A builder of heavy vertical take-off aircraft needs a brushless lift motor that turns one large fixed-pitch propeller. The aircraft carry freight from rough sites, so the motors meet dust, grit and rain. Some motors work in coaxial pairs, where the lower one hangs upside down and its lift pushes towards its own mount. Every gram is paid for in payload, and a stopped motor can cost the aircraft.

This is a premium product: mass and reliability come before cost. The maker is a mid-sized electric machine firm with its own machining, press work, winding and assembly, and the usual suppliers of castings, forgings, extrusions, mouldings, sheet work, heat treatment, coatings and standard parts.

The airframe mount is an open spider, with its arms behind the bolts. Air and leads can pass between the arms.

| Target or limit | Value |
|---|---|
| Yearly volume | 500 |
| Hover lift, continuous | 30 kg |
| Peak lift, either way along the axis | 686 N |
| Torque | 18 N m continuous; 51.2 N m for 10 s |
| Supply | 84 to 104 V, through a separate 300 A controller |
| Speed constant | 35 rpm/V (3,640 rpm unloaded at 104 V) |
| Peak input power | 20,261 W |
| Diameter | 160 mm at most |
| Airframe face to propeller face | 75 mm at most |
| Mass with leads and propeller clamp | 2.8 kg at most |
| Protection | IP35 |
| Air temperature | -20 to 40 °C |
| Airframe interface | Four M6 screws on a 50 mm circle |
| Propeller | 54 inch carbon; hub 70 mm across, 25 mm thick, 12 mm bore, six M6 clearance holes on a 50 mm circle |
| Leads | Three, with 8 mm bullet connectors at least 120 mm behind the airframe face |

The designer's answer:

Heights are in mm from the airframe face towards the propeller.

**1. What the lift asks of the motor**

Peak torque over peak lift is 51.2 / 686 = 0.0746 N m per newton. Hovering at 30 kg (294 N) therefore asks 22 N m, more than the 18 N m continuous rating. I build to the torque ratings and report the gap. At 35 rpm/V the motor gives 60 / (2π × 35) = 0.273 N m per ampere: 66 A for 18 N m and 188 A for 51.2 N m. I allow 211 A at peak, because the iron saturates.

**2. Direct drive, with the rotor outside**

A small motor with a gear stage needs oil and tight seals, and its teeth would carry the full 51.2 N m. Direct drive avoids all three.

Torque grows with the square of the gap radius. Within 160 mm, a rotor outside needs 4.8 mm beyond the stator, so the gap can lie at 75.2 mm. A rotor inside loses 14.5 mm to the core and about 2 mm to a housing, which leaves 63.5 mm and 29% less torque. The outer rotor wins. I settle on a 135 mm stator with a 29.4 mm stack. At peak its gap carries 51.2 / (0.0675 × π × 135 × 29.4) = 0.061 MPa.

**3. Iron and copper at 1,153 Hz**

Forty-two teeth and 38 magnets repeat their alignment 798 times a turn, so cogging is fine. The frequency is 19 × 3,640 / 60 = 1,153 Hz, which rules out plain sheet. The core is 84 sheets of M270-35A electrical steel, 0.35 mm thick.

Each tooth takes 11 turns of two 0.6 × 0.7 mm wires. Each phase is two parallel paths of seven teeth, and the phases are in delta. I estimate 43 milliohms between leads when cold, so copper loss is 66² × 0.043 = 187 W continuous and 1,914 W at 211 A.

**4. Air through the motor, coarse grit kept out**

With about 97 W estimated for iron, some 285 W must leave, and more once the copper is hot. A sealed motor with an outer rotor shows only its fixed base: 0.020 m² at 160 mm. At 50 W/m²K that would run 285 K hot. So air enters through the base, passes fins and coils, and leaves through a fan in the rotor cap.

- A mesh with 1.5 mm holes at 2 mm pitch covers the inlets and is 51% open. That gives about 5,000 mm², three times the fan outlet.
- The outlet is two grooves 2.15 mm wide, under the 2.5 mm probe of IP3X.
- The cover's skirt ends 1 mm from the turning ring.

**5. Bearings partly inside the core**

Bearings beyond the coil ends would make the motor about 80 mm long, over the limit. Two 6904ZZ bearings sit in a column through the core instead, with their middles 32 mm apart. The lower one is fixed. The upper one floats on a 100 N wave spring, with an O-ring to stop creep. In hover the lower bearing carries 294 + 100 = 394 N. With a 6.4 kN rating and an axial factor of 1.5, that is 1.27 × 10⁹ turns, or 5,800 h at top speed.

**6. Lift in both directions**

- Upright: lift pulls the cap against the shaft's flange. Two M4 screws and a retainer pass it to the lower bearing, which pushes on a step in the carrier. Peak lift adds 686 / (2 × 8.78) = 39 MPa to the screws.
- Upside down: six M3 flange screws pull the shaft's shoulder onto the inner rings. The lower bearing then pushes on a circlip. Its groove carries 686 / 130 = 5.3 MPa.

The press fit alone can't hold reversed lift. Its 0.03 mm is gone after 0.03 / (37 × 11.5 × 10⁻⁶) = 70 K of warming, at 90 °C.

**7. Torque that bypasses the shaft**

The magnets sit in a steel ring and between lips on the cap, and the propeller bolts to the cap. The shaft carries lift and bending only. The ring is shrunk on with 0.1 mm of interference. At -20 °C it loses 141 × 11.5 × 10⁻⁶ × 40 = 0.065 mm and stays tight. Six M2 screws back it up: 51.2 / 0.0705 / 6 = 121 N each, or 58 MPa. On the fixed side, a key clocks the core. Its bond to the carrier carries only about 0.1 MPa.

**8. Leads through a full slot**

Three 6 mm² leads carry 11 A/mm² at 66 A. They leave by a slot in the cover at 45° to the mounting bolts. A silicone grommet fills the slot's whole outline, insulates the splices and eases the bend.

**Making 500 a year**

- *Carrier, cover, cap, propeller plate and pin:* turned from aluminium bar; all but the pin are also milled or drilled. Castings would need tools, and their seats would be machined anyway. The carrier's bearing and core seats are cut in one chucking.
- *Shaft:* 420 stainless, hardened, with both seats ground in one holding.
- *Spacer and retainer:* turned 303 stainless.
- *Rotor ring:* turned from S355 seamless tube, which carries the flux.
- *Laminations:* 42,000 a year repay a progressive die.
- *Mesh:* punched on a turret press, without a dedicated die.
- *Grommet:* needs a mould, since it must seal an odd outline.
- *Bought:* magnets (N45UH, 180 °C), bearings, circlip, spring, O-ring, wire, resins, leads, connectors, shrink sleeves and screws. The propeller screws are steel in black zinc flake; the others are stainless.

**Assembly**

1. Bond and insulate the core, wind and varnish it, then bond it on the carrier.
2. Lay and stake the links, then splice the leads.
3. Press the lower bearing into the warmed carrier and fit its circlip. From the other end add spacer, spring, O-ring and upper bearing.
4. Join shaft, cap and ring; glue in the magnets; balance.
5. Lower the rotor on a guided fixture, because the magnets pull hard. Fit the retainer.
6. Bond mesh and grommet into the cover, feed the leads through and drive four screws.
7. Solder the connectors, then fit pin, propeller, plate and six screws.

For service, the cover slides back along the leads. Two screws then free the rotor.

**Check against the brief**

- *Volume:* not shown; the time to wind 21,000 teeth a year has to be set against the maker's capacity. *Cost:* not costed.
- *Hover at 30 kg:* missed as a continuous duty. 18 N m holds 241 N, or 24.6 kg. The core must grow, and in length too: from the 17.3 N m estimated below, a gap at 75.2 mm gives only 17.3 × (75.2 / 67.5)² = 21.5 N m. Its turns and heat have to be worked out as well, within the 0.3 kg of mass in hand.
- *Peak lift both ways:* to be tested. The M4 screws' added 39 MPa is small beside the 450 MPa yield of A2-70, but preload, bending and fatigue have to be worked out.
- *Reliability:* not shown. One bearing in ten may fail before 5,800 h, and that sum leaves out grit and the propeller's side loads, which must be added before release.
- *18 N m continuous:* to be tested. My field estimate is 17.3 N m at 66 A, so it may take 69 A.
- *51.2 N m for 10 s:* to be tested. About 265 g of copper takes 102 J/K, so 1,914 W heats it by 19 K/s cold and 25 K/s at 100 °C. Taken alone, the copper reaches the enamel's 220 °C limit in about 8 s from 20 °C, and in under 5 s from 100 °C, so the ten seconds depend on heat passing into the teeth. The larger core must bring enough copper to last them from hover heat. The torque itself, estimated at 51 N m, is to be tested.
- *35 rpm/V:* to be tested; estimated at 34.9.
- *20,261 W:* missed on a low pack. 211 A gives it from 96 V up, but only 17.7 kW at 84 V. Does the buyer need it below 96 V? The fixed-pitch propeller must then turn as fast on 84 V, which takes 241 A and 35 × 96 / 84 = 40 rpm/V, so the brief's speed constant would have to change.
- *Diameter:* met as drawn, 144.6 mm; the larger core takes it to the full 160 mm. *Length:* met as drawn, 66 mm of 75, which leaves the longer core 9 mm.
- *Mass:* met by estimate as drawn, about 2.5 kg; to be worked out again with the larger core, and weighed.
- *IP35:* solids met, with 2.15 mm the widest way in. Grit under 1.5 mm still passes the mesh, and the magnets run 0.5 mm from the core; I have yet to work out whether a finer mesh lets enough air through. Water is to be tested. The connectors are unsealed and rely on cover in the aircraft. I pack three glue-lined shrink sleeves with each motor, one to seal each pair once plugged in; they must be renewed after service, and aren't in the model yet.
- *-20 to 40 °C:* to be tested. The lower bearing's tight seat takes most of its C3 play, so I expect a light preload below freezing. A looser seat would creep when warm. For 40 °C air, the fan's flow and the winding's temperature are still to be calculated.
- *Interfaces:* met, with four M6 threads on 50 mm for the airframe, and six on 50 mm and an 11.95 mm pin for the propeller. *Leads:* met; the connectors lie 140 to 161 mm behind the face.

I also accept that shaft and mesh have no clocking key and must be turned into line by hand.

The model that follows doesn't have the larger core. It can't be released until it has that core and has been tested. The buyer's answer on low-pack power comes first, as the turns depend on it.

design.py (build123d, millimetres) builds the pieces and their assembly, and ends with product, the parts list, where each made piece names the folder of its shop programs. Part 1 of 2:

FILE: design.py
"""V135L lift motor for VTOL aircraft: a 42-slot, 38-pole outrunner, 35 rpm/V.

Pieces are drawn about the motor's axis Z, with z = 0 at the mounting face and z rising toward the propeller.
"""

import functools
import math

from build123d import *


MOTOR_D, MOTOR_L = 144.6, 66
EDGE, LEAD_IN = 0.3, 0.5
PITCH = {2: 0.4, 3: 0.5, 4: 0.7, 6: 1}  # ISO 261 coarse threads
CLEARANCE = {2: 2.4, 3: 3.4, 4: 4.5, 6: 6.6}  # ISO 273 medium
DRILL_POINT = 140

# Base cover
COVER_D, COVER_FLAT_D, BEVEL_D, COVER_RIM_R = 144, 100.5, 103, 0.6
COVER_T, BEVEL_H, COVER_SLOPE, COVER_H, SKIRT_BORE = 4, 0.3, 3, 11, 141.6
SPOKES, SPOKE_W = 4, 11
MOUNT_PCD, MOUNT_M, MOUNT_HOLE = 50, 6, 6.2  # airframe face: 4 x M6 on 50
COVER_SCREW_PCD, COVER_SCREW_RECESS, COVER_SCREW_SUNK = 80, 6.2, 0.4
VENT_IN_D, VENT_OUT_D, VENT_R = 47, 101.5, 5
SECTORS, WINDOW_IN_D, WINDOW_OUT_D, WINDOW_R, RIB_W = 12, 109, 139.5, 4, 3
SLOT_ANGLE, SLOT_W, SLOT_IN_D, SLOT_OUT_D, SLOT_R = 45, 19, 114, 134, 2
WINDOW_EDGE = 0.25
SCREW_M, SCREW_L, SCREW_HEAD, SCREW_KEY, SCREW_SUNK = 3, 10, 6, 2, 0.1  # DIN 7991
COVER_RECESS_H = COVER_SCREW_SUNK - (COVER_SCREW_RECESS - SCREW_HEAD) / 2

# Mesh: round holes in staggered rows, Rv 1.5-2 to DIN 24041
MESH_HOLE, MESH_PITCH = 1.5, 2
MESH_T, MESH_D, MESH_RIM, MESH_PLAY, MESH_SETBACK = 0.4, 141.2, 0.5, 0.2, 1

# Stator core
TEETH, TOOTH_W = 42, 4
STATOR_D, YOKE_D, CORE_BORE = 135, 113.5, 106
SHOE_W, SHOE_T, CORE_R = 6.4, 1.1, 0.3
SHEETS, SHEET_T, STACK_Z, COAT_T = 84, 0.35, 14, 0.2
KEY_R, KEY_DEPTH, KEY_PLAY = 3, 1, 0.1
STACK_H = SHEETS * SHEET_T
STACK_TOP = STACK_Z + STACK_H
TOOTH_STEP = 360 / TEETH
FIRST_TOOTH = SLOT_ANGLE + TOOTH_STEP / 2

# Coils: each tooth carries 11 turns of two wires in hand; a copy of Coil is one of the two. A phase is two parallel paths of
# seven teeth, and the phases are in delta: 35 rpm/V, 43 milliohms between leads, 18 N m at 66 A and 51 N m at 211 A.
STRANDS, WIRE_PITCH, LAYER_TURNS, COIL_START_R = 2, 0.65, (6, 5), 57.4
WIRE_W, WIRE_H, LAYER_PITCH = 0.6, 0.7, 0.75
START_TAIL_L, FINISH_TAIL_L = 0.3, 1.5

# Bearings 6904ZZ, ISO 15: 20 x 37 x 9. The lower one is fixed and takes the lift; the upper one floats on a wave spring.
BEARING_BORE, BEARING_D, BEARING_W = 20, 37, 9
INNER_RING_D, OUTER_RING_BORE, SHIELD_SUNK, SHIELD_GAP = 25.4, 33, 0.4, 0.1
LOWER_BEARING_Z, UPPER_BEARING_Z = 9, 41
SPACER_D, SPACER_BORE, COLLAR_D, COLLAR_W = 24, 20.1, 31.4, 2
SPRING_D, SPRING_BORE, SPRING_T, SPRING_WAVES, SPRING_FREE, SPRING_FITTED = 36.6, 30, 0.4, 4, 2, 1.2  # 100 N as fitted
O_RING_CORD, O_GROOVE_D, O_GROOVE_W = 1.5, 39.4, 2  # keeps the floating ring from creeping in the aluminium
STEP_Z = LOWER_BEARING_Z + BEARING_W
SPRING_Z = UPPER_BEARING_Z - SPRING_FITTED
O_RING_Z = UPPER_BEARING_Z + BEARING_W / 2

# Circlip DIN 472, 37 x 1.5, and its groove. It takes the lift of a motor that hangs upside down, as the lower of a coaxial pair does.
CLIP_T, CLIP_GROOVE_D, CLIP_GROOVE_W = 1.5, 39.5, 1.6
CLIP_BACK_W, CLIP_END_W, CLIP_LUG_H, CLIP_EYE, CLIP_GAP_ANGLE, CLIP_LUG_ANGLE = 3.6, 2, 5.4, 2.5, 36, 18  # as seated
CLIP_GROOVE_Z = LOWER_BEARING_Z - CLIP_GROOVE_W

# Stator carrier
FIN_PLACES, FIN_T, FIN_TIP_D = 32, 1, 80
COLUMN_D, STEP_BORE, MOUTH_D, LAND_D, PAD_D = 44, 32, 37.1, 43, 9
SEAT_D, FLOAT_SEAT_D = 36.97, 37.01  # for the 6904ZZ: P6, tight up to 90 C, and H6
NOSE_D, NOSE_Z, NOSE_RECESS_D, NOSE_RECESS_Z = 40.9, 2.2, 41, 2
ARM_W, ARM_END_D, BOSS_D, BAY_R = 6, 88, 12, 2.25
RIM_D, RIM_BORE, LEDGE_D, LEDGE_Z = 105.9, 101, 109, 12
MOUNT_THREAD_L, COVER_THREAD_L = 20, 9
CARRIER_Z = COVER_T + MESH_T
COLUMN_TOP = UPPER_BEARING_Z + BEARING_W

# Rotor ring and magnets
POLES = 38
AIR_GAP, MAGNET_W, GLUE = 0.5, 9, 0.05
RING_BORE, RING_SEAT_D, RING_Z, RING_TOP = 140, 141, 12, 51.5  # the wall behind the magnets carries 1.8 T
RING_SCREWS, RING_M, RING_SCREW_L, RING_HEAD, RING_KEY, RING_SCREW_Z = 6, 2, 5, 4.48, 1.3, 47.8  # ISO 10642
MAGNET_T = (RING_BORE - STATOR_D) / 2 - AIR_GAP - GLUE

# Rotor cap with its centrifugal fan
PROP_SCREWS, PROP_PCD, PROP_M, PROP_SCREW_L = 6, 50, 6, 40  # propeller face: 6 x M6 on 50
PROP_SEAT_D, PROP_SEAT_Z, PROP_SEAT_R, CAP_EDGE_Z = 64, 61, 1, 60
SPIGOT_D, SPIGOT_BORE = 141.1, 135  # the ring is shrunk on, and stays tight down to -40 C
LIP_D, LIP_BORE, LIP_H, LIP_LEAD_IN = 139.8, 136.4, 6, 0.4
VANES, VANE_T, VANE_Z, VANE_KNEE_D, FAN_D, FAN_R = 18, 2, 49.2, 110, 134, 3.25
OUTLET_D, OUTLET_W, OUTLET_RIB = 130, 2.15, 1  # stops the 2.5 mm probe of IP3X
CEILING_Z, HUB_D, HUB_Z, HUB_BORE = 58, 62, 54, 23
PUTTY_D, PUTTY_H, PUTTY_AT_R = 7, 1.5, 59
LIP_Z = STACK_TOP - LIP_H
SPIGOT_Z = STACK_TOP + 2 * LEAD_IN
NOTCH_W = MAGNET_W + 2 * GLUE

# Shaft and retainer
JOURNAL_D = 19.995  # h5: slides through the 6904ZZ, whose inner rings the retainer clamps
SHAFT_Z, SHAFT_SEAT_D, SHAFT_BORE, SHAFT_BORE_Z = 11, 23.04, 11, 29  # neither end of the locating pin enters the bore
RELIEF_W, RELIEF_DEPTH, RELIEF_R = 2, 0.2, 0.5
FLANGE_D, FLANGE_Z, FLANGE_TOP, FLANGE_RECESS_D = 37.8, 62.5, 65.8, 38
FLANGE_SCREWS, FLANGE_PCD, FLANGE_ANGLE = 6, 30, 30
RETAINER_D, RETAINER_T, RETAINER_PILOT_D, RETAINER_GAP = 24.6, 6, 19.98, 0.6
END_M, END_SCREW_L, END_HEAD, END_KEY, END_PCD, END_THREAD_L = 4, 16, 8.96, 2.5, 11, 10  # ISO 10642
RETAINER_Z = LOWER_BEARING_Z - RETAINER_T

# Propeller clamp
PIN_SEAT_D, PIN_SEAT_Z, PIN_HOLE, PIN_PLAY = 14, 56, 12, 0.05
PROP_HUB_D, PROP_HUB_H, PLATE_T = 70, 25, 5
PLATE_WINDOW_D, PLATE_WINDOW_PCD = 10, 36
CAP_HEAD_D, CAP_HEAD_H, CAP_KEY = 10, 6, 5  # ISO 4762 M6
PLATE_Z = MOTOR_L + PROP_HUB_H
PLATE_TOP = PLATE_Z + PLATE_T

# Wiring. A link is the coil's two wires running on side by side, 0.84 mm2; between groups of coils they lie in a flat glass sleeve.
LINK_W, LINK_T, LINK_BEND_R = 1.7, 1.1, 3.3
LANE_R, LANE_Z = (53, 51.2, 49.4), (9.1, 7.9, 6.7)  # three lanes on three levels, behind the cover's solid band
STAKE_W, STAKE_WALL = 3, 0.6

# Three leads of 6 mm2 in 200 C FEP, 150 long, leave by the unscreened slot as a trefoil, between the two coils behind it
LEAD_L, LEAD_D, LEAD_AT_R, LEAD_SPREAD, LEAD_BEND_R = 150, 3.9, 61.3, 2.7, 60
LEAD_ANGLES = (0, 120, 240)  # U, V and W round the trefoil; the links to each lie on a level of their own
SPLICE_BORE, SPLICE_L = 3.5, 12  # ferrule to DIN 46228-1, as thick as the lead
SPLICE_FAN, SPLICE_SEATS = {1: 4.8, 2: 1.2}, {1: 45, 2: 135}  # by lane: how far beside its splice a link turns off, and its angle in it
GROMMET_SQUEEZE, GROMMET_LIP, GROMMET_FLANGE, GROMMET_T, GROMMET_MOUTH, BOOT_WALL, BOOT_L = 0.1, 0.5, 0.8, 1, 45, 1, 12
PLUG_D, PLUG_NOSE_L, PLUG_BORE, PLUG_SLIT = 8, 11, 6.4, 0.6  # 8 mm bullet connector
PLUG_CUP_D, PLUG_CUP_L, PLUG_CUP_BORE, PLUG_THROAT, PLUG_TAPER_L = 8.2, 10, 4, 3.4, 5
PLUG_AT_R, PLUG_SPREAD, SLEEVE_T, SLEEVE_NECK_L = 33.5, 5.5, 0.4, 12
GROMMET_BORE = LEAD_D - 2 * GROMMET_SQUEEZE
PLUG_Z = PLUG_CUP_L - LEAD_L
SLOT_AT_R = (SLOT_IN_D + SLOT_OUT_D) / 4
SPLICE_TOP = LANE_Z[-1] - LINK_BEND_R
LINK_END_Z = SPLICE_TOP - SPLICE_L / 2


def polar(r, angle):
    return r * math.cos(math.radians(angle)), r * math.sin(math.radians(angle))


def half_section(*corners):
    """Half of a turned section. A corner is (diameter, z), with a chamfer as third value, or a radius if that is negative."""
    with BuildSketch() as section:
        Polygon(*[(d / 2, z) for d, z, *_ in corners], align=None)
        for d, z, size in (corner for corner in corners if len(corner) == 3):
            corner = section.vertices().sort_by_distance((d / 2, z))[0]
            chamfer(corner, size) if size > 0 else fillet(corner, -size)
    return Plane.XZ * section.sketch


def point_height(d):
    return d / 2 / math.tan(math.radians(DRILL_POINT / 2))


def drilled_depth(m, thread_l):
    return thread_l + 4 * PITCH[m]


def tapped_hole(m, thread_l):
    """A blind thread with its tap drill, from z = 0 upward."""
    core, depth = m - PITCH[m], drilled_depth(m, thread_l)
    with BuildPart() as hole:
        revolve(half_section((0, 0), (m, 0), (m, thread_l), (core, thread_l), (core, depth), (0, depth + point_height(core))), Axis.Z)
    return hole.part


def sector(inner_d, outer_d, count, web, radius):
    """The rounded opening between two of count radial webs, the first of which lies along X."""
    with BuildSketch() as opening:
        Circle(outer_d / 2)
        Circle(inner_d / 2, mode=Mode.SUBTRACT)
        Polygon((0, 0), (outer_d, 0), polar(outer_d, 360 / count), align=None, mode=Mode.INTERSECT)
        for angle in (0, 360 / count):
            Rectangle(2 * outer_d, web, rotation=angle, mode=Mode.SUBTRACT)
        fillet(opening.vertices(), radius)
    return opening.sketch


def vent(play=0.0):
    return sector(VENT_IN_D - 2 * play, VENT_OUT_D + 2 * play, SPOKES, SPOKE_W - 2 * play, VENT_R + play)


def window():
    return sector(WINDOW_IN_D, WINDOW_OUT_D, SECTORS, RIB_W, WINDOW_R)


def fan_passage():
    return sector(PROP_SEAT_D, FAN_D, VANES, VANE_T, FAN_R)


def lead_slot(play=0.0):
    with BuildSketch() as slot:
        Circle(SLOT_OUT_D / 2 + play)
        Circle(SLOT_IN_D / 2 - play, mode=Mode.SUBTRACT)
        with PolarLocations(SLOT_OUT_D / 2, 1, SLOT_ANGLE):
            Rectangle(SLOT_OUT_D / 2, SLOT_W + 2 * play, mode=Mode.INTERSECT)
        fillet(slot.vertices(), SLOT_R + play)
    return slot.sketch


VENT_ANGLES = [k * 360 / SPOKES for k in range(SPOKES)]
WINDOW_ANGLES = [k * 360 / SECTORS for k in range(SECTORS) if k != SLOT_ANGLE * SECTORS // 360]


@functools.cache
def screened_openings():
    inner, outer = vent().face(), window().face()
    return [inner.rotate(Axis.Z, a) for a in VENT_ANGLES] + [outer.rotate(Axis.Z, a) for a in WINDOW_ANGLES]


def cover_face_z(r):
    """The height of the slope outside the bevel."""
    return BEVEL_H + (r - BEVEL_D / 2) * math.tan(math.radians(COVER_SLOPE))


COVER_FRONT = [(0, 0), (COVER_FLAT_D, 0), (BEVEL_D, BEVEL_H), (COVER_D, cover_face_z(COVER_D / 2), -COVER_RIM_R), (COVER_D, COVER_H, EDGE)]
COVER_BACK = [(SKIRT_BORE, COVER_H, EDGE), (SKIRT_BORE, COVER_T), (NOSE_RECESS_D, COVER_T, EDGE), (NOSE_RECESS_D, NOSE_RECESS_Z), (0, NOSE_RECESS_Z)]


def make_base_cover():
    with BuildPart() as cover:
        revolve(half_section(*COVER_FRONT, *COVER_BACK), Axis.Z)
        extrude(Sketch([*screened_openings(), lead_slot().face()]), COVER_H, dir=(0, 0, 1), mode=Mode.SUBTRACT)
        slope = max(cover.faces().filter_by(GeomType.CONE), key=lambda face: face.area)
        chamfer([edge for wire in slope.inner_wires() for edge in wire.edges()], WINDOW_EDGE)
        with BuildSketch():
            with PolarLocations(0, SPOKES):
                add(vent(WINDOW_EDGE))
        extrude(amount=2 * WINDOW_EDGE, taper=45, mode=Mode.SUBTRACT)
        with Locations(Plane.YX):
            with PolarLocations(MOUNT_PCD / 2, SPOKES):
                Hole(MOUNT_HOLE / 2)
        with Locations(Plane.YX.offset(-COVER_RECESS_H)):
            with PolarLocations(COVER_SCREW_PCD / 2, SPOKES):
                CounterSinkHole(CLEARANCE[SCREW_M] / 2, COVER_SCREW_RECESS / 2, counter_sink_angle=90)
    return cover.part


@functools.cache
def mesh_holes():
    """Centres of the holes that lie wholly or partly behind an opening, row by row."""
    row_step, reach = MESH_PITCH * math.sin(math.radians(60)), MESH_D / 2 - MESH_RIM - MESH_HOLE / 2
    lap, span = MESH_HOLE / 2, range(-int(reach / row_step), int(reach / row_step) + 1)
    margin = MESH_PLAY + MESH_RIM + lap

    def behind(x, y, inner_d, outer_d, count, web, angles):
        r, (k, past) = math.hypot(x, y), divmod(math.degrees(math.atan2(y, x)) % 360, 360 / count)
        from_web = r * math.sin(math.radians(min(past, 360 / count - past)))
        return k * 360 / count in angles and inner_d / 2 - lap < r < min(outer_d / 2 + lap, reach) and from_web > web / 2 - lap

    pads = [polar(MOUNT_PCD / 2, angle) for angle in VENT_ANGLES]
    lattice = [(i * row_step, (j + i % 2 / 2) * MESH_PITCH) for i in span for j in span]
    lattice = [p for p in lattice if math.hypot(*p) > LAND_D / 2 + margin and all(math.dist(p, pad) > PAD_D / 2 + margin for pad in pads)]
    return [p for p in lattice if behind(*p, VENT_IN_D, VENT_OUT_D, SPOKES, SPOKE_W, VENT_ANGLES)
            or behind(*p, WINDOW_IN_D, WINDOW_OUT_D, SECTORS, RIB_W, WINDOW_ANGLES)]


def carrier_land(play=0.0):
    """It reaches through an eye in the mesh, so that the mounting screws clamp carrier and cover metal to metal."""
    with BuildSketch() as land:
        Circle(LAND_D / 2 + play)
        with PolarLocations(MOUNT_PCD / 2, SPOKES):
            Circle(PAD_D / 2 + play)
        fillet([v for v in land.vertices() if math.hypot(v.X, v.Y) < MOUNT_PCD / 2], BAY_R - play)
    return land.sketch


def mesh_blank():
    with BuildSketch() as blank:
        Circle(MESH_D / 2)
        add(carrier_land(MESH_PLAY), mode=Mode.SUBTRACT)
        with PolarLocations(COVER_SCREW_PCD / 2, SPOKES):
            Circle(CLEARANCE[SCREW_M] / 2, mode=Mode.SUBTRACT)
        add(lead_slot(MESH_SETBACK), mode=Mode.SUBTRACT)
    return blank.face()


def make_mesh():
    blank = mesh_blank()
    holes = [Wire.make_circle(MESH_HOLE / 2, Plane((x, y, 0))) for x, y in mesh_holes()]
    with BuildPart() as mesh:
        extrude(Face(blank.outer_wire(), [*blank.inner_wires(), *holes]), MESH_T, dir=(0, 0, 1), clean=False)
    return mesh.part


def carrier_bay():
    """The air way between two arms, with the cooling fins that reach into it from the rim."""
    with BuildSketch() as bay:
        Circle(RIM_BORE / 2)
        Circle(COLUMN_D / 2 + LEAD_IN, mode=Mode.SUBTRACT)
        with Locations((ARM_W / 2, ARM_W / 2)):
            Rectangle(RIM_BORE, RIM_BORE, align=Align.MIN, mode=Mode.INTERSECT)
        with PolarLocations(MOUNT_PCD / 2, SPOKES):
            Circle(BOSS_D / 2, mode=Mode.SUBTRACT)
        with PolarLocations(RIM_BORE / 2, FIN_PLACES):
            SlotOverall(RIM_BORE - FIN_TIP_D, FIN_T, mode=Mode.SUBTRACT)
        fillet([v for v in bay.vertices() if abs(math.hypot(v.X, v.Y) - FIN_TIP_D / 2) > FIN_T], BAY_R)
    return bay.sketch


KEY_AT_R = CORE_BORE / 2 - KEY_DEPTH + KEY_R
CARRIER_FOOT = [(NOSE_D, NOSE_Z, EDGE), (NOSE_D, CARRIER_Z), (ARM_END_D, CARRIER_Z, EDGE), (ARM_END_D, LEDGE_Z, -1), (LEDGE_D, LEDGE_Z, EDGE)]
CARRIER_HEAD = [(LEDGE_D, STACK_Z), (RIM_D, STACK_Z), (RIM_D, STACK_TOP, LEAD_IN), (COLUMN_D, STACK_TOP), (COLUMN_D, COLUMN_TOP, LEAD_IN)]
CARRIER_BORE = [(FLOAT_SEAT_D, COLUMN_TOP, LEAD_IN), (FLOAT_SEAT_D, SPRING_Z), (STEP_BORE, SPRING_Z), (STEP_BORE, STEP_Z),
                (SEAT_D, STEP_Z), (SEAT_D, LOWER_BEARING_Z, EDGE)]
CARRIER_MOUTH = [(CLIP_GROOVE_D, LOWER_BEARING_Z), (CLIP_GROOVE_D, CLIP_GROOVE_Z), (MOUTH_D, CLIP_GROOVE_Z), (MOUTH_D, NOSE_Z, LEAD_IN)]


def make_stator_carrier():
    with BuildPart() as carrier:
        revolve(half_section(*CARRIER_FOOT, *CARRIER_HEAD, *CARRIER_BORE, *CARRIER_MOUTH), Axis.Z)
        with BuildSketch(Plane.XY.offset(COVER_T)):
            add(carrier_land())
            Circle(MOUTH_D / 2, mode=Mode.SUBTRACT)
        extrude(amount=MESH_T)
        with Locations((0, 0, O_RING_Z)):
            Cylinder(O_GROOVE_D / 2, O_GROOVE_W, mode=Mode.SUBTRACT)
        with BuildSketch():
            with PolarLocations(0, SPOKES):
                add(carrier_bay())
            with Locations((KEY_AT_R + KEY_R, 0)):
                SlotCenterToCenter(2 * KEY_R, 2 * KEY_R)
        extrude(amount=COLUMN_TOP, mode=Mode.SUBTRACT)
        with Locations((0, 0, COVER_T)):
            with PolarLocations(MOUNT_PCD / 2, SPOKES):
                add(tapped_hole(MOUNT_M, MOUNT_THREAD_L), mode=Mode.SUBTRACT)
        with Locations((0, 0, CARRIER_Z)):
            with PolarLocations(COVER_SCREW_PCD / 2, SPOKES):
                add(tapped_hole(SCREW_M, COVER_THREAD_L), mode=Mode.SUBTRACT)
    return carrier.part


def winding_slot(coat=0.0):
    """The slot that lies along X, open past the rim, less a coat on its walls."""
    with BuildSketch() as slot:
        Polygon((0, 0), polar(STATOR_D / 2 + 1, -TOOTH_STEP / 2), polar(STATOR_D / 2 + 1, TOOTH_STEP / 2), align=None)
        Rectangle(YOKE_D + 2 * coat, YOKE_D, mode=Mode.SUBTRACT)
        with PolarLocations(STATOR_D / 2 - SHOE_T - coat, 2, -TOOTH_STEP / 2, 2 * TOOTH_STEP):
            Rectangle(STATOR_D, TOOTH_W + 2 * coat, mode=Mode.SUBTRACT)
            Rectangle(SHOE_W, SHOE_W + 2 * coat, align=(Align.MIN, Align.CENTER), mode=Mode.SUBTRACT)
        fillet(slot.vertices().group_by(Axis.X)[0], CORE_R - coat)
    return slot.sketch


def core_bore():
    """The bore with the key that clocks the core and takes its torque."""
    with BuildSketch() as bore:
        Circle(CORE_BORE / 2)
        with Locations((KEY_AT_R, 0)):
            Circle(KEY_R - KEY_PLAY, mode=Mode.SUBTRACT)
        fillet(bore.vertices(), CORE_R)
    return bore.sketch


def core_section(coat=0.0):
    with BuildSketch() as core:
        Circle(STATOR_D / 2 - coat)
        with PolarLocations(0, TEETH, SLOT_ANGLE):
            add(winding_slot(coat), mode=Mode.SUBTRACT)
    return core.sketch


def make_lamination():
    with BuildPart() as lamination:
        extrude(core_section(), SHEET_T, dir=(0, 0, 1))
        extrude(core_bore(), SHEET_T, dir=(0, 0, 1), mode=Mode.SUBTRACT)
    return lamination.part


def make_core_insulation():
    """Epoxy, baked onto the slots and both ends of the stack; the bore, its seat and the pole faces stay bare."""
    with BuildPart() as coat:
        with BuildSketch(Plane.XY.offset(STACK_Z - COAT_T)):
            add(core_section(COAT_T))
            Circle(LEDGE_D / 2 + LEAD_IN, mode=Mode.SUBTRACT)
        extrude(amount=STACK_H + 2 * COAT_T)
        with BuildSketch(Plane.XY.offset(STACK_Z)):
            add(core_section())
        extrude(amount=STACK_H, mode=Mode.SUBTRACT)
    return coat.part


def coil_turns():
    """Where the wire lies before and after each turn: its place along the tooth, and its distance from the tooth's middle."""
    first, second = LAYER_TURNS
    places = [COIL_START_R + k * STRANDS * WIRE_PITCH for k in range(first + 1)]
    near = TOOTH_W / 2 + COAT_T + WIRE_H / 2
    return [(x, near) for x in places] + [(x, near + LAYER_PITCH) for x in places[::-1][:second]]


def crossover(a, b):
    """How the wire passes from a to b at the rotor's end: its rise, its radius, and its step along the tooth in each quarter."""
    step, radius = b[0] - a[0], (a[1] + b[1]) / 2
    return radius - coil_turns()[0][1], radius, (min(step, 0), max(step, 0))


def make_coil():
    """One wire of 11 turns, at twice the wire pitch; its twin lies in the gaps."""
    turns = coil_turns()
    runs = []
    for a, b in zip(turns, turns[1:]):
        rise, radius, steps = crossover(a, b)
        with BuildPart() as run:
            for x, y, tail_l in ((a[0], -a[1], START_TAIL_L * (a == turns[0])), (*b, FINISH_TAIL_L * (b == turns[-1]))):
                with Locations((x, y, STACK_Z - tail_l)):
                    Box(WIRE_W, WIRE_H, tail_l + STACK_H + rise, align=(Align.CENTER, Align.CENTER, Align.MIN))
            for quarter, step in enumerate(steps):
                frame = Plane((a[0] + quarter * steps[0], radius - a[1], STACK_TOP + rise), ((0, -1, 0), (0, 0, 1))[quarter], (-1, 0, 0))
                section = Face.make_rect(WIRE_H, WIRE_W, Plane(frame.origin + frame.x_dir * radius, frame.x_dir, frame.y_dir))
                if step:
                    way = Edge.make_helix(4 * abs(step), abs(step), radius, lefthand=step > 0).rotate(Axis.X, 180 * (step > 0))
                    sweep(section, frame * way, is_frenet=True)
                else:
                    revolve(section, Axis(frame.origin, frame.z_dir), 90)
            if b != turns[-1]:
                revolve(Face.make_rect(WIRE_W, WIRE_H, Plane((*b, STACK_Z))), Axis((0, 0, STACK_Z), (-1, 0, 0)), 180)
        runs.append(run.part)
    with BuildPart() as coil:
        add(runs)
    return coil.part


CAP_INSIDE = [(HUB_BORE, FLANGE_Z, LEAD_IN), (HUB_BORE, HUB_Z, EDGE), (HUB_D, HUB_Z), (VANE_KNEE_D, VANE_Z),
              (SPIGOT_BORE, VANE_Z), (SPIGOT_BORE, SPIGOT_Z + LEAD_IN), (LIP_BORE, SPIGOT_Z), (LIP_BORE, LIP_Z, EDGE)]
CAP_SPIGOT = [(LIP_D, LIP_Z, LEAD_IN), (LIP_D, SPIGOT_Z - LEAD_IN), (SPIGOT_D, SPIGOT_Z + LEAD_IN), (SPIGOT_D, RING_TOP), (MOTOR_D, RING_TOP, EDGE)]
OUTLET_FLOORS = [CEILING_Z - 2 * OUTLET_W - OUTLET_RIB, CEILING_Z - OUTLET_W]
CAP_OUTLET = [corner for z in OUTLET_FLOORS for corner in ((MOTOR_D, z), (OUTLET_D, z), (OUTLET_D, z + OUTLET_W), (MOTOR_D, z + OUTLET_W))]
CAP_TOP = [(MOTOR_D, CAP_EDGE_Z, LEAD_IN), (PROP_SEAT_D, PROP_SEAT_Z, -PROP_SEAT_R), (PROP_SEAT_D, MOTOR_L, LEAD_IN)]
CAP_RECESS = [(FLANGE_RECESS_D, MOTOR_L, EDGE), (FLANGE_RECESS_D, FLANGE_Z)]


def ring_screw_places():
    """On the ring's outside, each with its z pointing outward."""
    return [Rot(0, 0, (k + 0.5) * 360 / RING_SCREWS) * Location((MOTOR_D / 2, 0, RING_SCREW_Z), (0, 90, 0)) for k in range(RING_SCREWS)]


def make_rotor_cap():
    """The passages between the vanes break into two grooves round the rim, which are the fan's outlet."""
    with BuildPart() as cap:
        revolve(half_section(*CAP_INSIDE, *CAP_SPIGOT, *CAP_OUTLET, *CAP_TOP, *CAP_RECESS), Axis.Z)
        with BuildSketch(Plane.XY.offset(LIP_Z)):
            with PolarLocations(0, VANES):
                add(fan_passage())
        extrude(amount=CEILING_Z - LIP_Z, mode=Mode.SUBTRACT)
        with BuildSketch(Plane.XY.offset(LIP_Z)):
            with PolarLocations(RING_BORE / 2, POLES):
                Rectangle(NOTCH_W, NOTCH_W)
        extrude(amount=LIP_H, mode=Mode.SUBTRACT)
        with BuildSketch(Plane.XY.offset(LIP_Z)):
            with PolarLocations(RING_BORE / 2, POLES):
                Rectangle(NOTCH_W, NOTCH_W + 2 * LIP_LEAD_IN)
        extrude(amount=LIP_LEAD_IN, taper=45, mode=Mode.SUBTRACT)
        with Locations(*ring_screw_places()):
            Hole(RING_M / 2, RING_SCREW_L + LEAD_IN)
        with PolarLocations(PROP_PCD / 2, PROP_SCREWS):
            Hole(PROP_M / 2, MOTOR_L)
        with PolarLocations(FLANGE_PCD / 2, FLANGE_SCREWS, FLANGE_ANGLE):
            Hole(SCREW_M / 2, MOTOR_L)
    return cap.part


def ring(bore, d, start, end, edge=EDGE):
    with BuildPart() as body:
        revolve(half_section((bore, start, edge), (d, start, edge), (d, end, edge), (bore, end, edge)), Axis.Z)
    return body.part


RING_INSIDE = [(RING_SEAT_D, RING_TOP, EDGE), (RING_SEAT_D, SPIGOT_Z), (RING_BORE, SPIGOT_Z - LEAD_IN), (RING_BORE, RING_Z, EDGE)]


def make_rotor_ring():
    with BuildPart() as yoke:
        revolve(half_section(*RING_INSIDE, (MOTOR_D, RING_Z, EDGE), (MOTOR_D, RING_TOP, EDGE)), Axis.Z)
        with Locations(*[place * Pos(0, 0, LEAD_IN) for place in ring_screw_places()]):
            CounterSinkHole(CLEARANCE[RING_M] / 2, RING_HEAD / 2 + SCREW_SUNK + LEAD_IN, RING_SCREW_L, counter_sink_angle=90)
    return yoke.part


def make_magnet():
    """Magnetised through its thickness; bought in two kinds, with north or south inside, which are glued in by turns."""
    with BuildPart() as magnet:
        with BuildSketch(Plane.XY.offset(STACK_Z)):
            Circle(RING_BORE / 2 - GLUE)
            Circle(STATOR_D / 2 + AIR_GAP, mode=Mode.SUBTRACT)
            Rectangle(MOTOR_D, MAGNET_W, align=(Align.MIN, Align.CENTER), mode=Mode.INTERSECT)
        extrude(amount=STACK_H)
    return magnet.part


SHAFT_RELIEFS = [(BEARING_BORE - 2 * RELIEF_DEPTH, COLUMN_TOP), (HUB_BORE - 2 * RELIEF_DEPTH, FLANGE_Z)]
SHAFT_PIN_SEAT = [(PIN_SEAT_D, FLANGE_TOP, LEAD_IN), (PIN_SEAT_D, PIN_SEAT_Z), (SHAFT_BORE, PIN_SEAT_Z)]


def make_shaft():
    """Lift pulls the cap against the flange; the retainer at the other end hands it to the lower bearing."""
    with BuildPart() as shaft:
        revolve(half_section((0, SHAFT_Z), (JOURNAL_D, SHAFT_Z, LEAD_IN), (JOURNAL_D, COLUMN_TOP), (SHAFT_SEAT_D, COLUMN_TOP, EDGE),
                             (SHAFT_SEAT_D, FLANGE_Z), (FLANGE_D, FLANGE_Z, LEAD_IN), (FLANGE_D, FLANGE_TOP), *SHAFT_PIN_SEAT,
                             (SHAFT_BORE, SHAFT_BORE_Z), (0, SHAFT_BORE_Z - point_height(SHAFT_BORE))), Axis.Z)
        for d, z in SHAFT_RELIEFS:
            revolve(half_section((d, z - RELIEF_W, -RELIEF_R), (FLANGE_D, z - RELIEF_W), (FLANGE_D, z), (d, z, -RELIEF_R)), Axis.Z, mode=Mode.SUBTRACT)
        with Locations((0, 0, FLANGE_TOP)):
            with PolarLocations(FLANGE_PCD / 2, FLANGE_SCREWS, FLANGE_ANGLE):
                CounterSinkHole(CLEARANCE[SCREW_M] / 2, SCREW_HEAD / 2 + SCREW_SUNK, counter_sink_angle=90)
        with Locations((0, 0, SHAFT_Z)):
            with PolarLocations(END_PCD / 2, 2):
                add(tapped_hole(END_M, END_THREAD_L), mode=Mode.SUBTRACT)
    return shaft.part


COLLAR_Z = (STEP_Z + UPPER_BEARING_Z - COLLAR_W) / 2
SPACER_OUTSIDE = [(SPACER_D, UPPER_BEARING_Z, EDGE), (SPACER_D, COLLAR_Z + COLLAR_W), (COLLAR_D, COLLAR_Z + COLLAR_W, LEAD_IN),
                  (COLLAR_D, COLLAR_Z, LEAD_IN), (SPACER_D, COLLAR_Z), (SPACER_D, STEP_Z, EDGE)]


def make_spacer():
    """Alike at both ends. The collar centres it in the carrier within 0.3 until the shaft comes through."""
    with BuildPart() as spacer:
        revolve(half_section(*SPACER_OUTSIDE, (SPACER_BORE, STEP_Z, LEAD_IN), (SPACER_BORE, UPPER_BEARING_Z, LEAD_IN)), Axis.Z)
    return spacer.part


RETAINER_TOP = SHAFT_Z - RETAINER_GAP
RETAINER_SECTION = [(0, RETAINER_TOP), (RETAINER_PILOT_D, RETAINER_TOP, LEAD_IN), (RETAINER_PILOT_D, LOWER_BEARING_Z), (RETAINER_D, LOWER_BEARING_Z),
                    (RETAINER_D, RETAINER_Z, EDGE), (0, RETAINER_Z)]


def make_retainer():
    """Its pilot stops short of the shaft, so that the screws clamp the inner rings and the spacer."""
    with BuildPart() as retainer:
        revolve(half_section(*RETAINER_SECTION), Axis.Z)
        with Locations(Location((0, 0, RETAINER_Z), (180, 0, 0))):
            with PolarLocations(END_PCD / 2, 2):
                CounterSinkHole(CLEARANCE[END_M] / 2, END_HEAD / 2, counter_sink_angle=90)
    return retainer.part


PIN_SECTION = [(0, PLATE_TOP), (PIN_HOLE - PIN_PLAY, PLATE_TOP, 2 * LEAD_IN), (PIN_HOLE - PIN_PLAY, FLANGE_TOP),
               (PIN_SEAT_D - PIN_PLAY, FLANGE_TOP), (PIN_SEAT_D - PIN_PLAY, PIN_SEAT_Z, LEAD_IN), (0, PIN_SEAT_Z)]


def make_locating_pin():
    with BuildPart() as pin:
        revolve(half_section(*PIN_SECTION), Axis.Z)
    return pin.part


def make_propeller_plate():
    with BuildPart() as plate:
        add(ring(PIN_HOLE, PROP_SEAT_D, PLATE_Z, PLATE_TOP, LEAD_IN))
        with Locations((0, 0, PLATE_TOP)):
            with PolarLocations(PROP_PCD / 2, PROP_SCREWS):
                Hole(CLEARANCE[PROP_M] / 2)
            with PolarLocations(PLATE_WINDOW_PCD / 2, PROP_SCREWS, 180 / PROP_SCREWS):
                Hole(PLATE_WINDOW_D / 2)
    return plate.part


def make_propeller_hub():
    # The customer's propeller, without its blades
    with BuildPart() as hub:
        add(ring(PIN_HOLE, PROP_HUB_D, MOTOR_L, PLATE_Z))
        with Locations((0, 0, PLATE_Z)):
            with PolarLocations(PROP_PCD / 2, PROP_SCREWS):
                Hole(CLEARANCE[PROP_M] / 2)
    return hub.part


def make_bearing_inner_ring():
    return ring(BEARING_BORE, INNER_RING_D, 0, BEARING_W)


def make_bearing_outer_ring():
    with BuildPart() as outer:
        add(ring(OUTER_RING_BORE, BEARING_D, 0, BEARING_W))
        with BuildSketch(Plane.XY.offset(SHIELD_SUNK)):
            Circle(OUTER_RING_BORE / 2)
            Circle(INNER_RING_D / 2 + SHIELD_GAP, mode=Mode.SUBTRACT)
        extrude(amount=BEARING_W - 2 * SHIELD_SUNK)
    return outer.part


def make_circlip():
    """It tapers from its back to two lugs, which have eyes for the pliers."""
    gap, lugs = CLIP_GAP_ANGLE / 2, CLIP_GAP_ANGLE / 2 + CLIP_LUG_ANGLE
    with BuildPart() as clip:
        with BuildSketch():
            Circle(CLIP_GROOVE_D / 2)
            with Locations(((CLIP_BACK_W - CLIP_END_W) / 2, 0)):
                Circle((CLIP_GROOVE_D - CLIP_BACK_W - CLIP_END_W) / 2, mode=Mode.SUBTRACT)
        extrude(amount=CLIP_T)
        with BuildSketch():
            Circle(CLIP_GROOVE_D / 2)
            Circle(CLIP_GROOVE_D / 2 - CLIP_LUG_H, mode=Mode.SUBTRACT)
            Polygon((0, 0), polar(CLIP_GROOVE_D, -lugs), polar(CLIP_GROOVE_D, lugs), align=None, mode=Mode.INTERSECT)
        extrude(amount=CLIP_T)
        with BuildSketch():
            Polygon((0, 0), polar(CLIP_GROOVE_D, -gap), polar(CLIP_GROOVE_D, gap), align=None)
            with Locations(*[polar((CLIP_GROOVE_D - CLIP_LUG_H) / 2, side * (gap + lugs) / 2) for side in (1, -1)]):
                Circle(CLIP_EYE / 2)
        extrude(amount=CLIP_T, mode=Mode.SUBTRACT)
    return clip.part


def make_wave_spring():
    """Pushes the upper bearing the way that lift pulls, so that both bearings stay loaded. Its crests are drawn 0.1 into their seats."""
    swing, count = (SPRING_FITTED - SPRING_T) / 2 + 0.1, 8 * SPRING_WAVES
    rims = [Edge.make_spline([(*polar(d / 2, k * 360 / count), swing * math.cos(k * math.tau * SPRING_WAVES / count)) for k in range(count)], periodic=True)
            for d in (SPRING_BORE, SPRING_D)]
    underside = Pos(0, 0, SPRING_Z + (SPRING_FITTED - SPRING_T) / 2) * Face.make_surface_from_curves(*rims)
    with BuildPart() as spring:
        add(Solid.extrude(underside, (0, 0, SPRING_T)))
    return spring.part


def make_o_ring():
    with BuildPart() as o_ring:
        Torus((BEARING_D + O_RING_CORD) / 2, O_RING_CORD / 2)
    return o_ring.part


def countersunk_screw(m, length, head, key):
    with BuildPart() as screw:
        revolve(half_section((0, -length), (m, -length, EDGE), (m, (m - head) / 2), (head, 0), (0, 0)), Axis.Z)
        with BuildSketch():
            RegularPolygon(key / 2, 6, major_radius=False)
        extrude(amount=-0.6 * m, mode=Mode.SUBTRACT)
    return screw.part


def make_cover_screw():
    return countersunk_screw(SCREW_M, SCREW_L, SCREW_HEAD, SCREW_KEY)


def make_retainer_screw():
    return countersunk_screw(END_M, END_SCREW_L, END_HEAD, END_KEY)


def make_ring_screw():
    return countersunk_screw(RING_M, RING_SCREW_L, RING_HEAD, RING_KEY)


def make_propeller_screw():
    with BuildPart() as screw:
        revolve(half_section((0, -PROP_SCREW_L), (PROP_M, -PROP_SCREW_L, LEAD_IN), (PROP_M, 0), (CAP_HEAD_D, 0),
                             (CAP_HEAD_D, CAP_HEAD_H, LEAD_IN), (0, CAP_HEAD_H)), Axis.Z)
        with BuildSketch(Plane.XY.offset(CAP_HEAD_H)):
            RegularPolygon(CAP_KEY / 2, 6, major_radius=False)
        extrude(amount=-0.55 * PROP_M, mode=Mode.SUBTRACT)
    return screw.part


def make_balance_compound():
    with BuildPart() as dab:
        revolve(half_section((0, -PUTTY_H), (PUTTY_D, -PUTTY_H, -1), (PUTTY_D, 0), (0, 0)), Axis.Z)
    return dab.part


def trefoil(r, spread):
    """The places of U, V and W, out along the slot's middle and across it."""
    return [(r + out, across) for out, across in (polar(spread, angle) for angle in LEAD_ANGLES)]


LEAD_PLACES, PLUG_PLACES = trefoil(LEAD_AT_R, LEAD_SPREAD), trefoil(PLUG_AT_R, PLUG_SPREAD)


def make_grommet():
    """It fills the slot, insulates the splices and eases the leads' bend; it is clear, so the coils behind it stay in view"""
    lip_top, wall = cover_face_z(SLOT_IN_D / 2 - GROMMET_LIP), LEAD_D / 2 + BOOT_WALL
    with BuildPart() as grommet:
        for overhang, z, height in ((GROMMET_LIP, lip_top - GROMMET_T, GROMMET_T), (GROMMET_SQUEEZE, lip_top, COVER_T - lip_top), (GROMMET_FLANGE, COVER_T, GROMMET_T)):
            with BuildSketch(Plane.XY.offset(z)):
                add(lead_slot(overhang), rotation=-SLOT_ANGLE)
            extrude(amount=height)
        chamfer(grommet.edges().group_by(Axis.Z)[0], LEAD_IN)
        with BuildSketch(Plane.XY.offset(-BOOT_L)):
            Polygon(*LEAD_PLACES, align=None)
            offset(amount=wall)
        extrude(amount=BOOT_L + lip_top)
        fillet(grommet.edges().group_by(Axis.Z)[0], LEAD_IN)
        with Locations(*[(*place, COVER_T + GROMMET_T) for place in LEAD_PLACES]):
            CounterSinkHole(GROMMET_BORE / 2, GROMMET_BORE / 2 + EDGE, 2 * BOOT_L, counter_sink_angle=GROMMET_MOUTH)
    return grommet.part


def make_lead_splice():
    """A butt splice: eight winding wires enter from one end and the lead's strands from the other, each stripped for half its length; it is filled with solder."""
    with BuildPart() as ferrule:
        revolve(half_section((SPLICE_BORE, 0), (LEAD_D, 0), (LEAD_D, -SPLICE_L), (SPLICE_BORE, -SPLICE_L)), Axis.Z)
    return ferrule.part


def make_link_staking():
    """A dab of resin that beds the links and holds them to the carrier's ledge, clear of the mesh."""
    inner, outer = LANE_R[-1] - LINK_W / 2 - STAKE_WALL, LANE_R[0] + LINK_W / 2 + STAKE_WALL
    with BuildPart() as dab:
        with BuildSketch(Plane.XZ):
            with Locations((inner, LEDGE_Z)):
                Rectangle(outer - inner, LEDGE_Z - LANE_Z[-1] + LINK_T / 2 + STAKE_WALL, align=(Align.MIN, Align.MAX))
            fillet(vertices().group_by(Axis.Y)[0], 1)
            with Locations(*[(r, z) for r in LANE_R for z in LANE_Z]):
                SlotOverall(LINK_W, LINK_T, mode=Mode.SUBTRACT)
        extrude(amount=STAKE_W / 2, both=True)
    return dab.part


def make_bullet_connector():
    """The solder cup opens at z = 0; the slit nose points to -z."""
    tip = -PLUG_CUP_L - PLUG_NOSE_L
    inside = [(PLUG_CUP_BORE, 0), (PLUG_CUP_BORE, -PLUG_CUP_L), (PLUG_THROAT, -PLUG_CUP_L), (PLUG_BORE, -PLUG_CUP_L - PLUG_TAPER_L), (PLUG_BORE, tip)]
    with BuildPart() as plug:
        revolve(half_section(*inside, (PLUG_D, tip, LEAD_IN), (PLUG_D, -PLUG_CUP_L), (PLUG_CUP_D, -PLUG_CUP_L), (PLUG_CUP_D, 0)), Axis.Z)
        with BuildSketch(Plane.XY.offset(tip)):
            for angle in (0, 90):
                Rectangle(PLUG_CUP_D, PLUG_SLIT, rotation=angle)
        extrude(amount=PLUG_NOSE_L - 2, mode=Mode.SUBTRACT)
    return plug.part


def make_shrink_sleeve():
    inside = [(PLUG_CUP_D, -PLUG_CUP_L), (PLUG_CUP_D, 0), (LEAD_D, SLEEVE_NECK_L / 2), (LEAD_D, SLEEVE_NECK_L)]
    with BuildPart() as sleeve:
        revolve(half_section(*[(d + 2 * SLEEVE_T, z) for d, z in inside], *inside[::-1]), Axis.Z)
    return sleeve.part


MOTOR = Location((0, 0, MOTOR_D / 2), (-90, 0, 0))


def tooth_angle(k):
    return FIRST_TOOTH + k * TOOTH_STEP


def spot(angle, r, across, z):
    """A point of the motor: r along the ray at angle, across beside it."""
    return Vector(r, across, z).rotate(Axis.Z, angle)


def listed(vector):
    return [round(v, 2) for v in vector]


def belt(k):
    """The 60 degree phase belt of tooth k: belt % 3 is its phase, belt % 2 the sense in which it is connected."""
    return (k * POLES // 2 + 6) % TEETH // (TEETH // 6)


def cable(d, bend_r, corners, finish="black rubber"):
    """Straight runs through the corners, rounded to bend_r."""
    corners = [(MOTOR * Pos(corner)).position for corner in corners]
    ways = [(b - a).normalized() for a, b in zip(corners, corners[1:])]
    points = [(corners[0], ways[0])]
    for corner, before, after in zip(corners[1:], ways, ways[1:]):
        reach = bend_r * math.tan(math.radians(before.get_angle(after)) / 2)
        points += [(corner - before * reach, before), (corner + after * reach, after)] if reach > d / 2 else [(corner, (before + after).normalized())]
    apart = [b for a, b in zip(points, points[1:]) if min((b[0] - a[0]).length, (b[0] - corners[-1]).length) > d / 2]
    return {"d": d, "finish": finish, "through": [["stator", listed(point), listed(way)] for point, way in (points[0], *apart, (corners[-1], ways[-1]))]}


def tail(k, finish, z=None):
    """The start or finish of both wires on tooth k, and the corner at height z where they turn off."""
    x, y = coil_turns()[-finish]
    end = STACK_Z - (FINISH_TAIL_L if finish else START_TAIL_L)
    return [spot(tooth_angle(k), x + (STRANDS - 1) * WIRE_PITCH / 2, y if finish else -y, height) for height in (end, z or end - LINK_BEND_R)]


def to_lane(k, finish, r, z, way):
    """From a tail inward to the lane at r, slanting the way that it goes on where its two bends need the length."""
    end, corner = tail(k, finish, z)
    out = math.hypot(corner.X, corner.Y)
    slant = math.sqrt(max((2.1 * LINK_BEND_R) ** 2 - (out - r) ** 2, 0))
    return [end, corner, spot(math.degrees(math.atan2(corner.Y, corner.X) + way * slant / out), r, 0, z)]


def in_splice(lead, side, lane, z):
    """A link's seat against the wall of its splice, at height z."""
    return spot(SLOT_ANGLE, *Vector(LEAD_PLACES[lead]) + Vector(*polar((SPLICE_BORE - LINK_T) / 2, side * SPLICE_SEATS[lane]), z))


def from_lane(lead, side, lane):
    """Backward from the splice to the lane."""
    r, z, across = LANE_R[lane], LANE_Z[lead], LEAD_PLACES[lead][1] + side * SPLICE_FAN[lane]
    return [in_splice(lead, side, lane, LINK_END_Z), in_splice(lead, side, lane, z), spot(SLOT_ANGLE + math.degrees(math.asin(across / r)), r, 0, z)]


def drop(k, finish, lead, side):
    """From a tooth behind the slot to the outer seat of its splice, in two bends."""
    end = tail(k, finish)[0]
    angle = math.acos(max(1 - (in_splice(lead, side, 1, end.Z) - end).length / (2 * LINK_BEND_R), 0))
    reach, height = LINK_BEND_R * math.tan(angle / 2), 2 * LINK_BEND_R * math.sin(angle)
    return cable(LINK_T, LINK_BEND_R, [*tail(k, finish, end.Z - reach), *[in_splice(lead, side, 1, z) for z in (end.Z - height + reach, LINK_END_Z)]], "copper")

def link(first, last, way):
    """Two ends that reach the same lane, joined along it."""
    turn = way * (way * math.degrees(math.atan2(last[-1].Y, last[-1].X) - math.atan2(first[-1].Y, first[-1].X)) % 360)
    steps = max(int(abs(turn) / TOOTH_STEP), 1)
    return cable(LINK_T, LINK_BEND_R, [*first, *[first[-1].rotate(Axis.Z, turn * k / steps) for k in range(1, steps)], *last[::-1]])


# The delta: phase p runs from lead p to lead p - 1, by one path on each side of the slot.
# A path: its first tooth, the lead and lane at its near end, the level of the link between its two groups, the lead and lane at its far end.
# The two teeth behind the slot need no lane.
PATHS = [(0, (0, None), 2, (2, 1)), (4, (1, 1), 0, (2, 2)), (7, (1, 2), 1, (0, 2)),
         (-1, (0, None), 1, (1, 1)), (-4, (2, 1), 0, (1, 2)), (-8, (2, 2), 2, (0, 2))]


def path_cables(first, near, level, far):
    """One path from splice to splice, through the seven teeth of its phase on its half of the core."""
    side, phase = 1 if first >= 0 else -1, belt(first) % 3
    teeth = [k for k in range(first, side * TEETH // 2 - (side < 0), side) if belt(k) % 3 == phase]
    enters_at_finish = {k: (belt(k) % 2 == 1) == (near[0] == phase) for k in teeth}
    runs = []
    for a, b in zip(teeth, teeth[1:]):
        leaving, entering = (a, not enters_at_finish[a]), (b, enters_at_finish[b])
        if b == a + side:
            runs.append(cable(LINK_T, LINK_BEND_R, tail(*leaving) + tail(*entering)[::-1], "copper"))
        else:
            runs.append(link(to_lane(*leaving, LANE_R[0], LANE_Z[level], side), to_lane(*entering, LANE_R[0], LANE_Z[level], -side), side))
    for end, (lead, lane) in (((first, enters_at_finish[first]), near), ((teeth[-1], not enters_at_finish[teeth[-1]]), far)):
        if lane:
            runs.append(link(to_lane(*end, LANE_R[lane], LANE_Z[lead], -side), from_lane(lead, side, lane), -side))
        else:
            runs.append(drop(*end, lead, side))
    return runs


def lead_cable(boot, plug):
    """From its splice through the grommet's boot to the floor of its solder cup."""
    corners = [(*boot, SPLICE_TOP - SPLICE_L), (*boot, -2 * BOOT_L), (*plug, PLUG_Z + 2 * SLEEVE_NECK_L), (*plug, -LEAD_L)]
    return cable(LEAD_D, LEAD_BEND_R, [spot(SLOT_ANGLE, *corner) for corner in corners])


def cables():
    return [*map(lead_cable, LEAD_PLACES, PLUG_PLACES), *[run for path in PATHS for run in path_cables(*path)]]


def around(count, r=0.0, z=0.0, start=0.0):
    return [MOTOR * Rot(0, 0, start + k * 360 / count) * Pos(r, 0, z) for k in range(count)]


def copies(name, count):
    return [f"{name}-{k + 1}" for k in range(count)]


def countersunk_m3(length, grams):
    thread = {"male": True, "d": SCREW_M, "pitch": PITCH[SCREW_M], "from": [0, 0, (SCREW_M - SCREW_HEAD) / 2], "to": [0, 0, -length]}
    return {"bought": f"DIN 7991 countersunk socket screw M{SCREW_M}x{length} A2", "material": "stainless steel", "finish": "blackened steel",
            "grams": grams, "threads": [thread]}


if __name__ == "__main__":
    lamination, coil, magnet = make_lamination(), make_coil(), make_magnet()
    inner_ring, outer_ring = make_bearing_inner_ring(), make_bearing_outer_ring()
    small_screw, retainer_screw, propeller_screw = make_cover_screw(), make_retainer_screw(), make_propeller_screw()
    connector, sleeve, splice = make_bullet_connector(), make_shrink_sleeve(), make_lead_splice()
    ring_screw, staking = make_ring_screw(), make_link_staking()
    flip = Rot(180, 0, 0)
    bearing_places = [MOTOR * Pos(0, 0, z) for z in (LOWER_BEARING_Z, UPPER_BEARING_Z)]
    at_slot = MOTOR * Rot(0, 0, SLOT_ANGLE)
    plug_places = [at_slot * Pos(*place, PLUG_Z) for place in PLUG_PLACES]
    staking_places = around(SECTORS, start=tooth_angle(1.5))[:-1]  # the middle of each group of coils; at the last, the grommet holds the links

    assembly = Compound(children=[
        MOTOR * make_stator_carrier(),  # Stator carrier-1
        MOTOR * make_base_cover(),  # Base cover-1
        MOTOR * Pos(0, 0, COVER_T) * make_mesh(),  # Mesh-1
        *[place * flip * small_screw for place in around(SPOKES, COVER_SCREW_PCD / 2, COVER_SCREW_SUNK)],  # Cover screw
        *[MOTOR * Pos(0, 0, STACK_Z + k * SHEET_T) * lamination for k in range(SHEETS)],  # Lamination
        MOTOR * make_core_insulation(),  # Core insulation-1
        *[place * Pos(k * WIRE_PITCH, 0, 0) * coil for place in around(TEETH, start=FIRST_TOOTH) for k in range(STRANDS)],  # Coil
        *[place * staking for place in staking_places],  # Link staking
        *[at_slot * Pos(*place, SPLICE_TOP) * splice for place in LEAD_PLACES],  # Lead splice
        at_slot * make_grommet(),  # Grommet-1
        *[place * connector for place in plug_places],  # Bullet connector
        *[place * sleeve for place in plug_places],  # Shrink sleeve
        *[place * outer_ring for place in bearing_places],  # Bearing outer ring
        *[place * inner_ring for place in bearing_places],  # Bearing inner ring
        MOTOR * Pos(0, 0, LOWER_BEARING_Z - CLIP_T) * make_circlip(),  # Circlip-1
        MOTOR * make_spacer(),  # Spacer-1
        MOTOR * make_shaft(),  # Shaft-1
        MOTOR * make_wave_spring(),  # Wave spring-1
        MOTOR * Pos(0, 0, O_RING_Z) * make_o_ring(),  # O-ring-1
        MOTOR * make_retainer(),  # Retainer-1
        *[place * flip * retainer_screw for place in around(2, END_PCD / 2, RETAINER_Z)],  # Retainer screw
        MOTOR * make_rotor_cap(),  # Rotor cap-1
        *[place * small_screw for place in around(FLANGE_SCREWS, FLANGE_PCD / 2, FLANGE_TOP - SCREW_SUNK, FLANGE_ANGLE)],  # Flange screw
        MOTOR * make_rotor_ring(),  # Rotor ring-1
        *[MOTOR * place * Pos(0, 0, -SCREW_SUNK) * ring_screw for place in ring_screw_places()],  # Ring screw
        *[place * magnet for place in around(POLES)[::2]],  # North magnet
        *[place * magnet for place in around(POLES)[1::2]],  # South magnet
        MOTOR * Pos(*polar(PUTTY_AT_R, 180 / VANES), CEILING_Z) * make_balance_compound(),  # Balance compound-1
        MOTOR * make_locating_pin(),  # Locating pin-1
        MOTOR * make_propeller_hub(),  # Propeller hub-1
        MOTOR * make_propeller_plate(),  # Propeller plate-1
        *[place * propeller_screw for place in around(PROP_SCREWS, PROP_PCD / 2, PLATE_TOP)],  # Propeller screw
    ])

    sheets, coils = copies("Lamination", SHEETS), copies("Coil", TEETH * STRANDS)
    magnets = [*copies("North magnet", POLES // 2), *copies("South magnet", POLES // 2)]
    plugs, sleeves, splices = copies("Bullet connector", 3), copies("Shrink sleeve", 3), copies("Lead splice", 3)
    stakings, ring_screws = copies("Link staking", len(staking_places)), copies("Ring screw", RING_SCREWS)
    BASE_SIDE, PROP_SIDE = [0, -1, 0], [0, 1, 0]
    ANODISED = "#222222 anodised"
    PEAK_THRUST, PEAK_TORQUE = 686, 51.2

    product = {
        "name": "V135L VTOL drone brushless lift motor",
        "yearly": 500,
        "pieces": {
            "Stator carrier": {"folder": "stator_carrier", "material": "aluminium 6061-T6", "finish": ANODISED},
            "Base cover": {"folder": "base_cover", "material": "aluminium 7075-T6", "finish": "#363636 anodised"},
            "Mesh": {"folder": "mesh", "material": "stainless steel 304", "finish": "blackened steel"},
            "Lamination": {"folder": "lamination", "material": "electrical steel M270-35A", "finish": "steel"},
            # The wire is limp while it is wound, and stiff once varnished
            "Coil": {"folder": "coil", "material": "copper", "finish": "copper", "flexible": True},
            "Grommet": {"folder": "grommet", "material": "silicone", "finish": "clear"},
            "Spacer": {"folder": "spacer", "material": "stainless steel 303", "finish": "stainless steel"},
            "Shaft": {"folder": "shaft", "material": "stainless steel 420", "finish": "stainless steel"},
            "Retainer": {"folder": "retainer", "material": "stainless steel 303", "finish": "stainless steel"},
            "Rotor cap": {"folder": "rotor_cap", "material": "aluminium 6061-T6", "finish": ANODISED},
            "Rotor ring": {"folder": "rotor_ring", "material": "structural steel S355", "finish": "black paint"},
            "Locating pin": {"folder": "locating_pin", "material": "aluminium 7075-T6", "finish": "aluminium"},
            "Propeller plate": {"folder": "propeller_plate", "material": "aluminium 7075-T6", "finish": ANODISED},
            **{f"{pole} magnet": {"bought": f"NdFeB arc magnet N45UH {STACK_H:g} x {MAGNET_W} x {MAGNET_T:.2f}, {pole.lower()} inside, {mark}, 180 C, epoxy coated",
                                  "material": "NdFeB", "finish": "black paint", "grams": 3.9} for pole, mark in (("North", "marked"), ("South", "unmarked"))},
            "Bearing outer ring": {"bought": "ball bearing 6904ZZ C3 20 x 37 x 9", "material": "bearing steel", "finish": "steel", "grams": 25},
            "Bearing inner ring": {"bought": "ball bearing 6904ZZ C3 20 x 37 x 9", "material": "bearing steel", "finish": "steel", "grams": 12},
            "Circlip": {"bought": f"DIN 472 internal circlip {BEARING_D} x {CLIP_T}, stainless", "material": "stainless spring steel", "finish": "stainless steel",
                        "grams": 3.7, "flexible": True},
            "Wave spring": {"bought": f"bearing preload wave washer {SPRING_BORE} x {SPRING_D} x {SPRING_T}, free height {SPRING_FREE}, 100 N at {SPRING_FITTED}",
                            "material": "stainless spring steel 301", "finish": "stainless steel", "grams": 1.1, "flexible": True},
            "O-ring": {"bought": f"ORING {BEARING_D}x{O_RING_CORD}", "material": "rubber FKM"},
            "Core insulation": {"bought": "insulating epoxy resin, class H 180 C", "material": "epoxy resin", "finish": "#171d14 plastic", "grams": 11},
            "Balance compound": {"bought": "filled epoxy balancing resin", "material": "epoxy resin", "finish": "dark grey plastic", "grams": 0.1},
            "Link staking": {"bought": "epoxy staking resin, class H 180 C", "material": "epoxy resin", "finish": "black plastic", "grams": 0.1},
            "Lead splice": {"bought": f"tinned copper ferrule DIN 46228-1, 6 mm2 x {SPLICE_L}", "material": "copper", "finish": "copper", "grams": 0.3},
            "Bullet connector": {"bought": "8 mm bullet connector plug, gold plated, 170 A, 300 A peak", "material": "brass", "finish": "gold", "grams": 5.4},
            "Shrink sleeve": {"bought": "heat-shrink sleeve 12/3", "material": "polyolefin", "finish": "black rubber", "grams": 0.3},
            "Propeller hub": {"bought": "hub of a 54 x 24 inch carbon propeller", "material": "carbon fibre", "finish": "black plastic", "grams": 90, "prop": True},
            "Cover screw": countersunk_m3(SCREW_L, 0.6),
            "Flange screw": countersunk_m3(SCREW_L, 0.6),
            # A2-70 to ISO 3506, as a coat would fill these small threads and sockets; those on the rim are blackened
            "Ring screw": {"bought": f"ISO10642 M{RING_M}x{RING_SCREW_L}", "material": "stainless steel", "finish": "blackened steel"},
            "Retainer screw": {"bought": f"ISO10642 M{END_M}x{END_SCREW_L}", "material": "stainless steel", "finish": "stainless steel"},
            # High-strength steel in zinc flake with a black top coat, ISO 10683, 480 h of salt spray, gauged 6h after coating
            "Propeller screw": {"bought": f"ISO4762 M{PROP_M}x{PROP_SCREW_L}", "material": "alloy steel", "finish": "black zinc flake"},
        },
        "bodies": {
            "stator": ["Stator carrier-1"],
            "rotor": ["Rotor cap-1", "Rotor ring-1", *ring_screws, *magnets, "Balance compound-1", "Shaft-1", *copies("Flange screw", FLANGE_SCREWS),
                      *copies("Bearing inner ring", 2), "Spacer-1", "Retainer-1", *copies("Retainer screw", 2),
                      "Locating pin-1", "Propeller hub-1", "Propeller plate-1", *copies("Propeller screw", PROP_SCREWS)],
        },
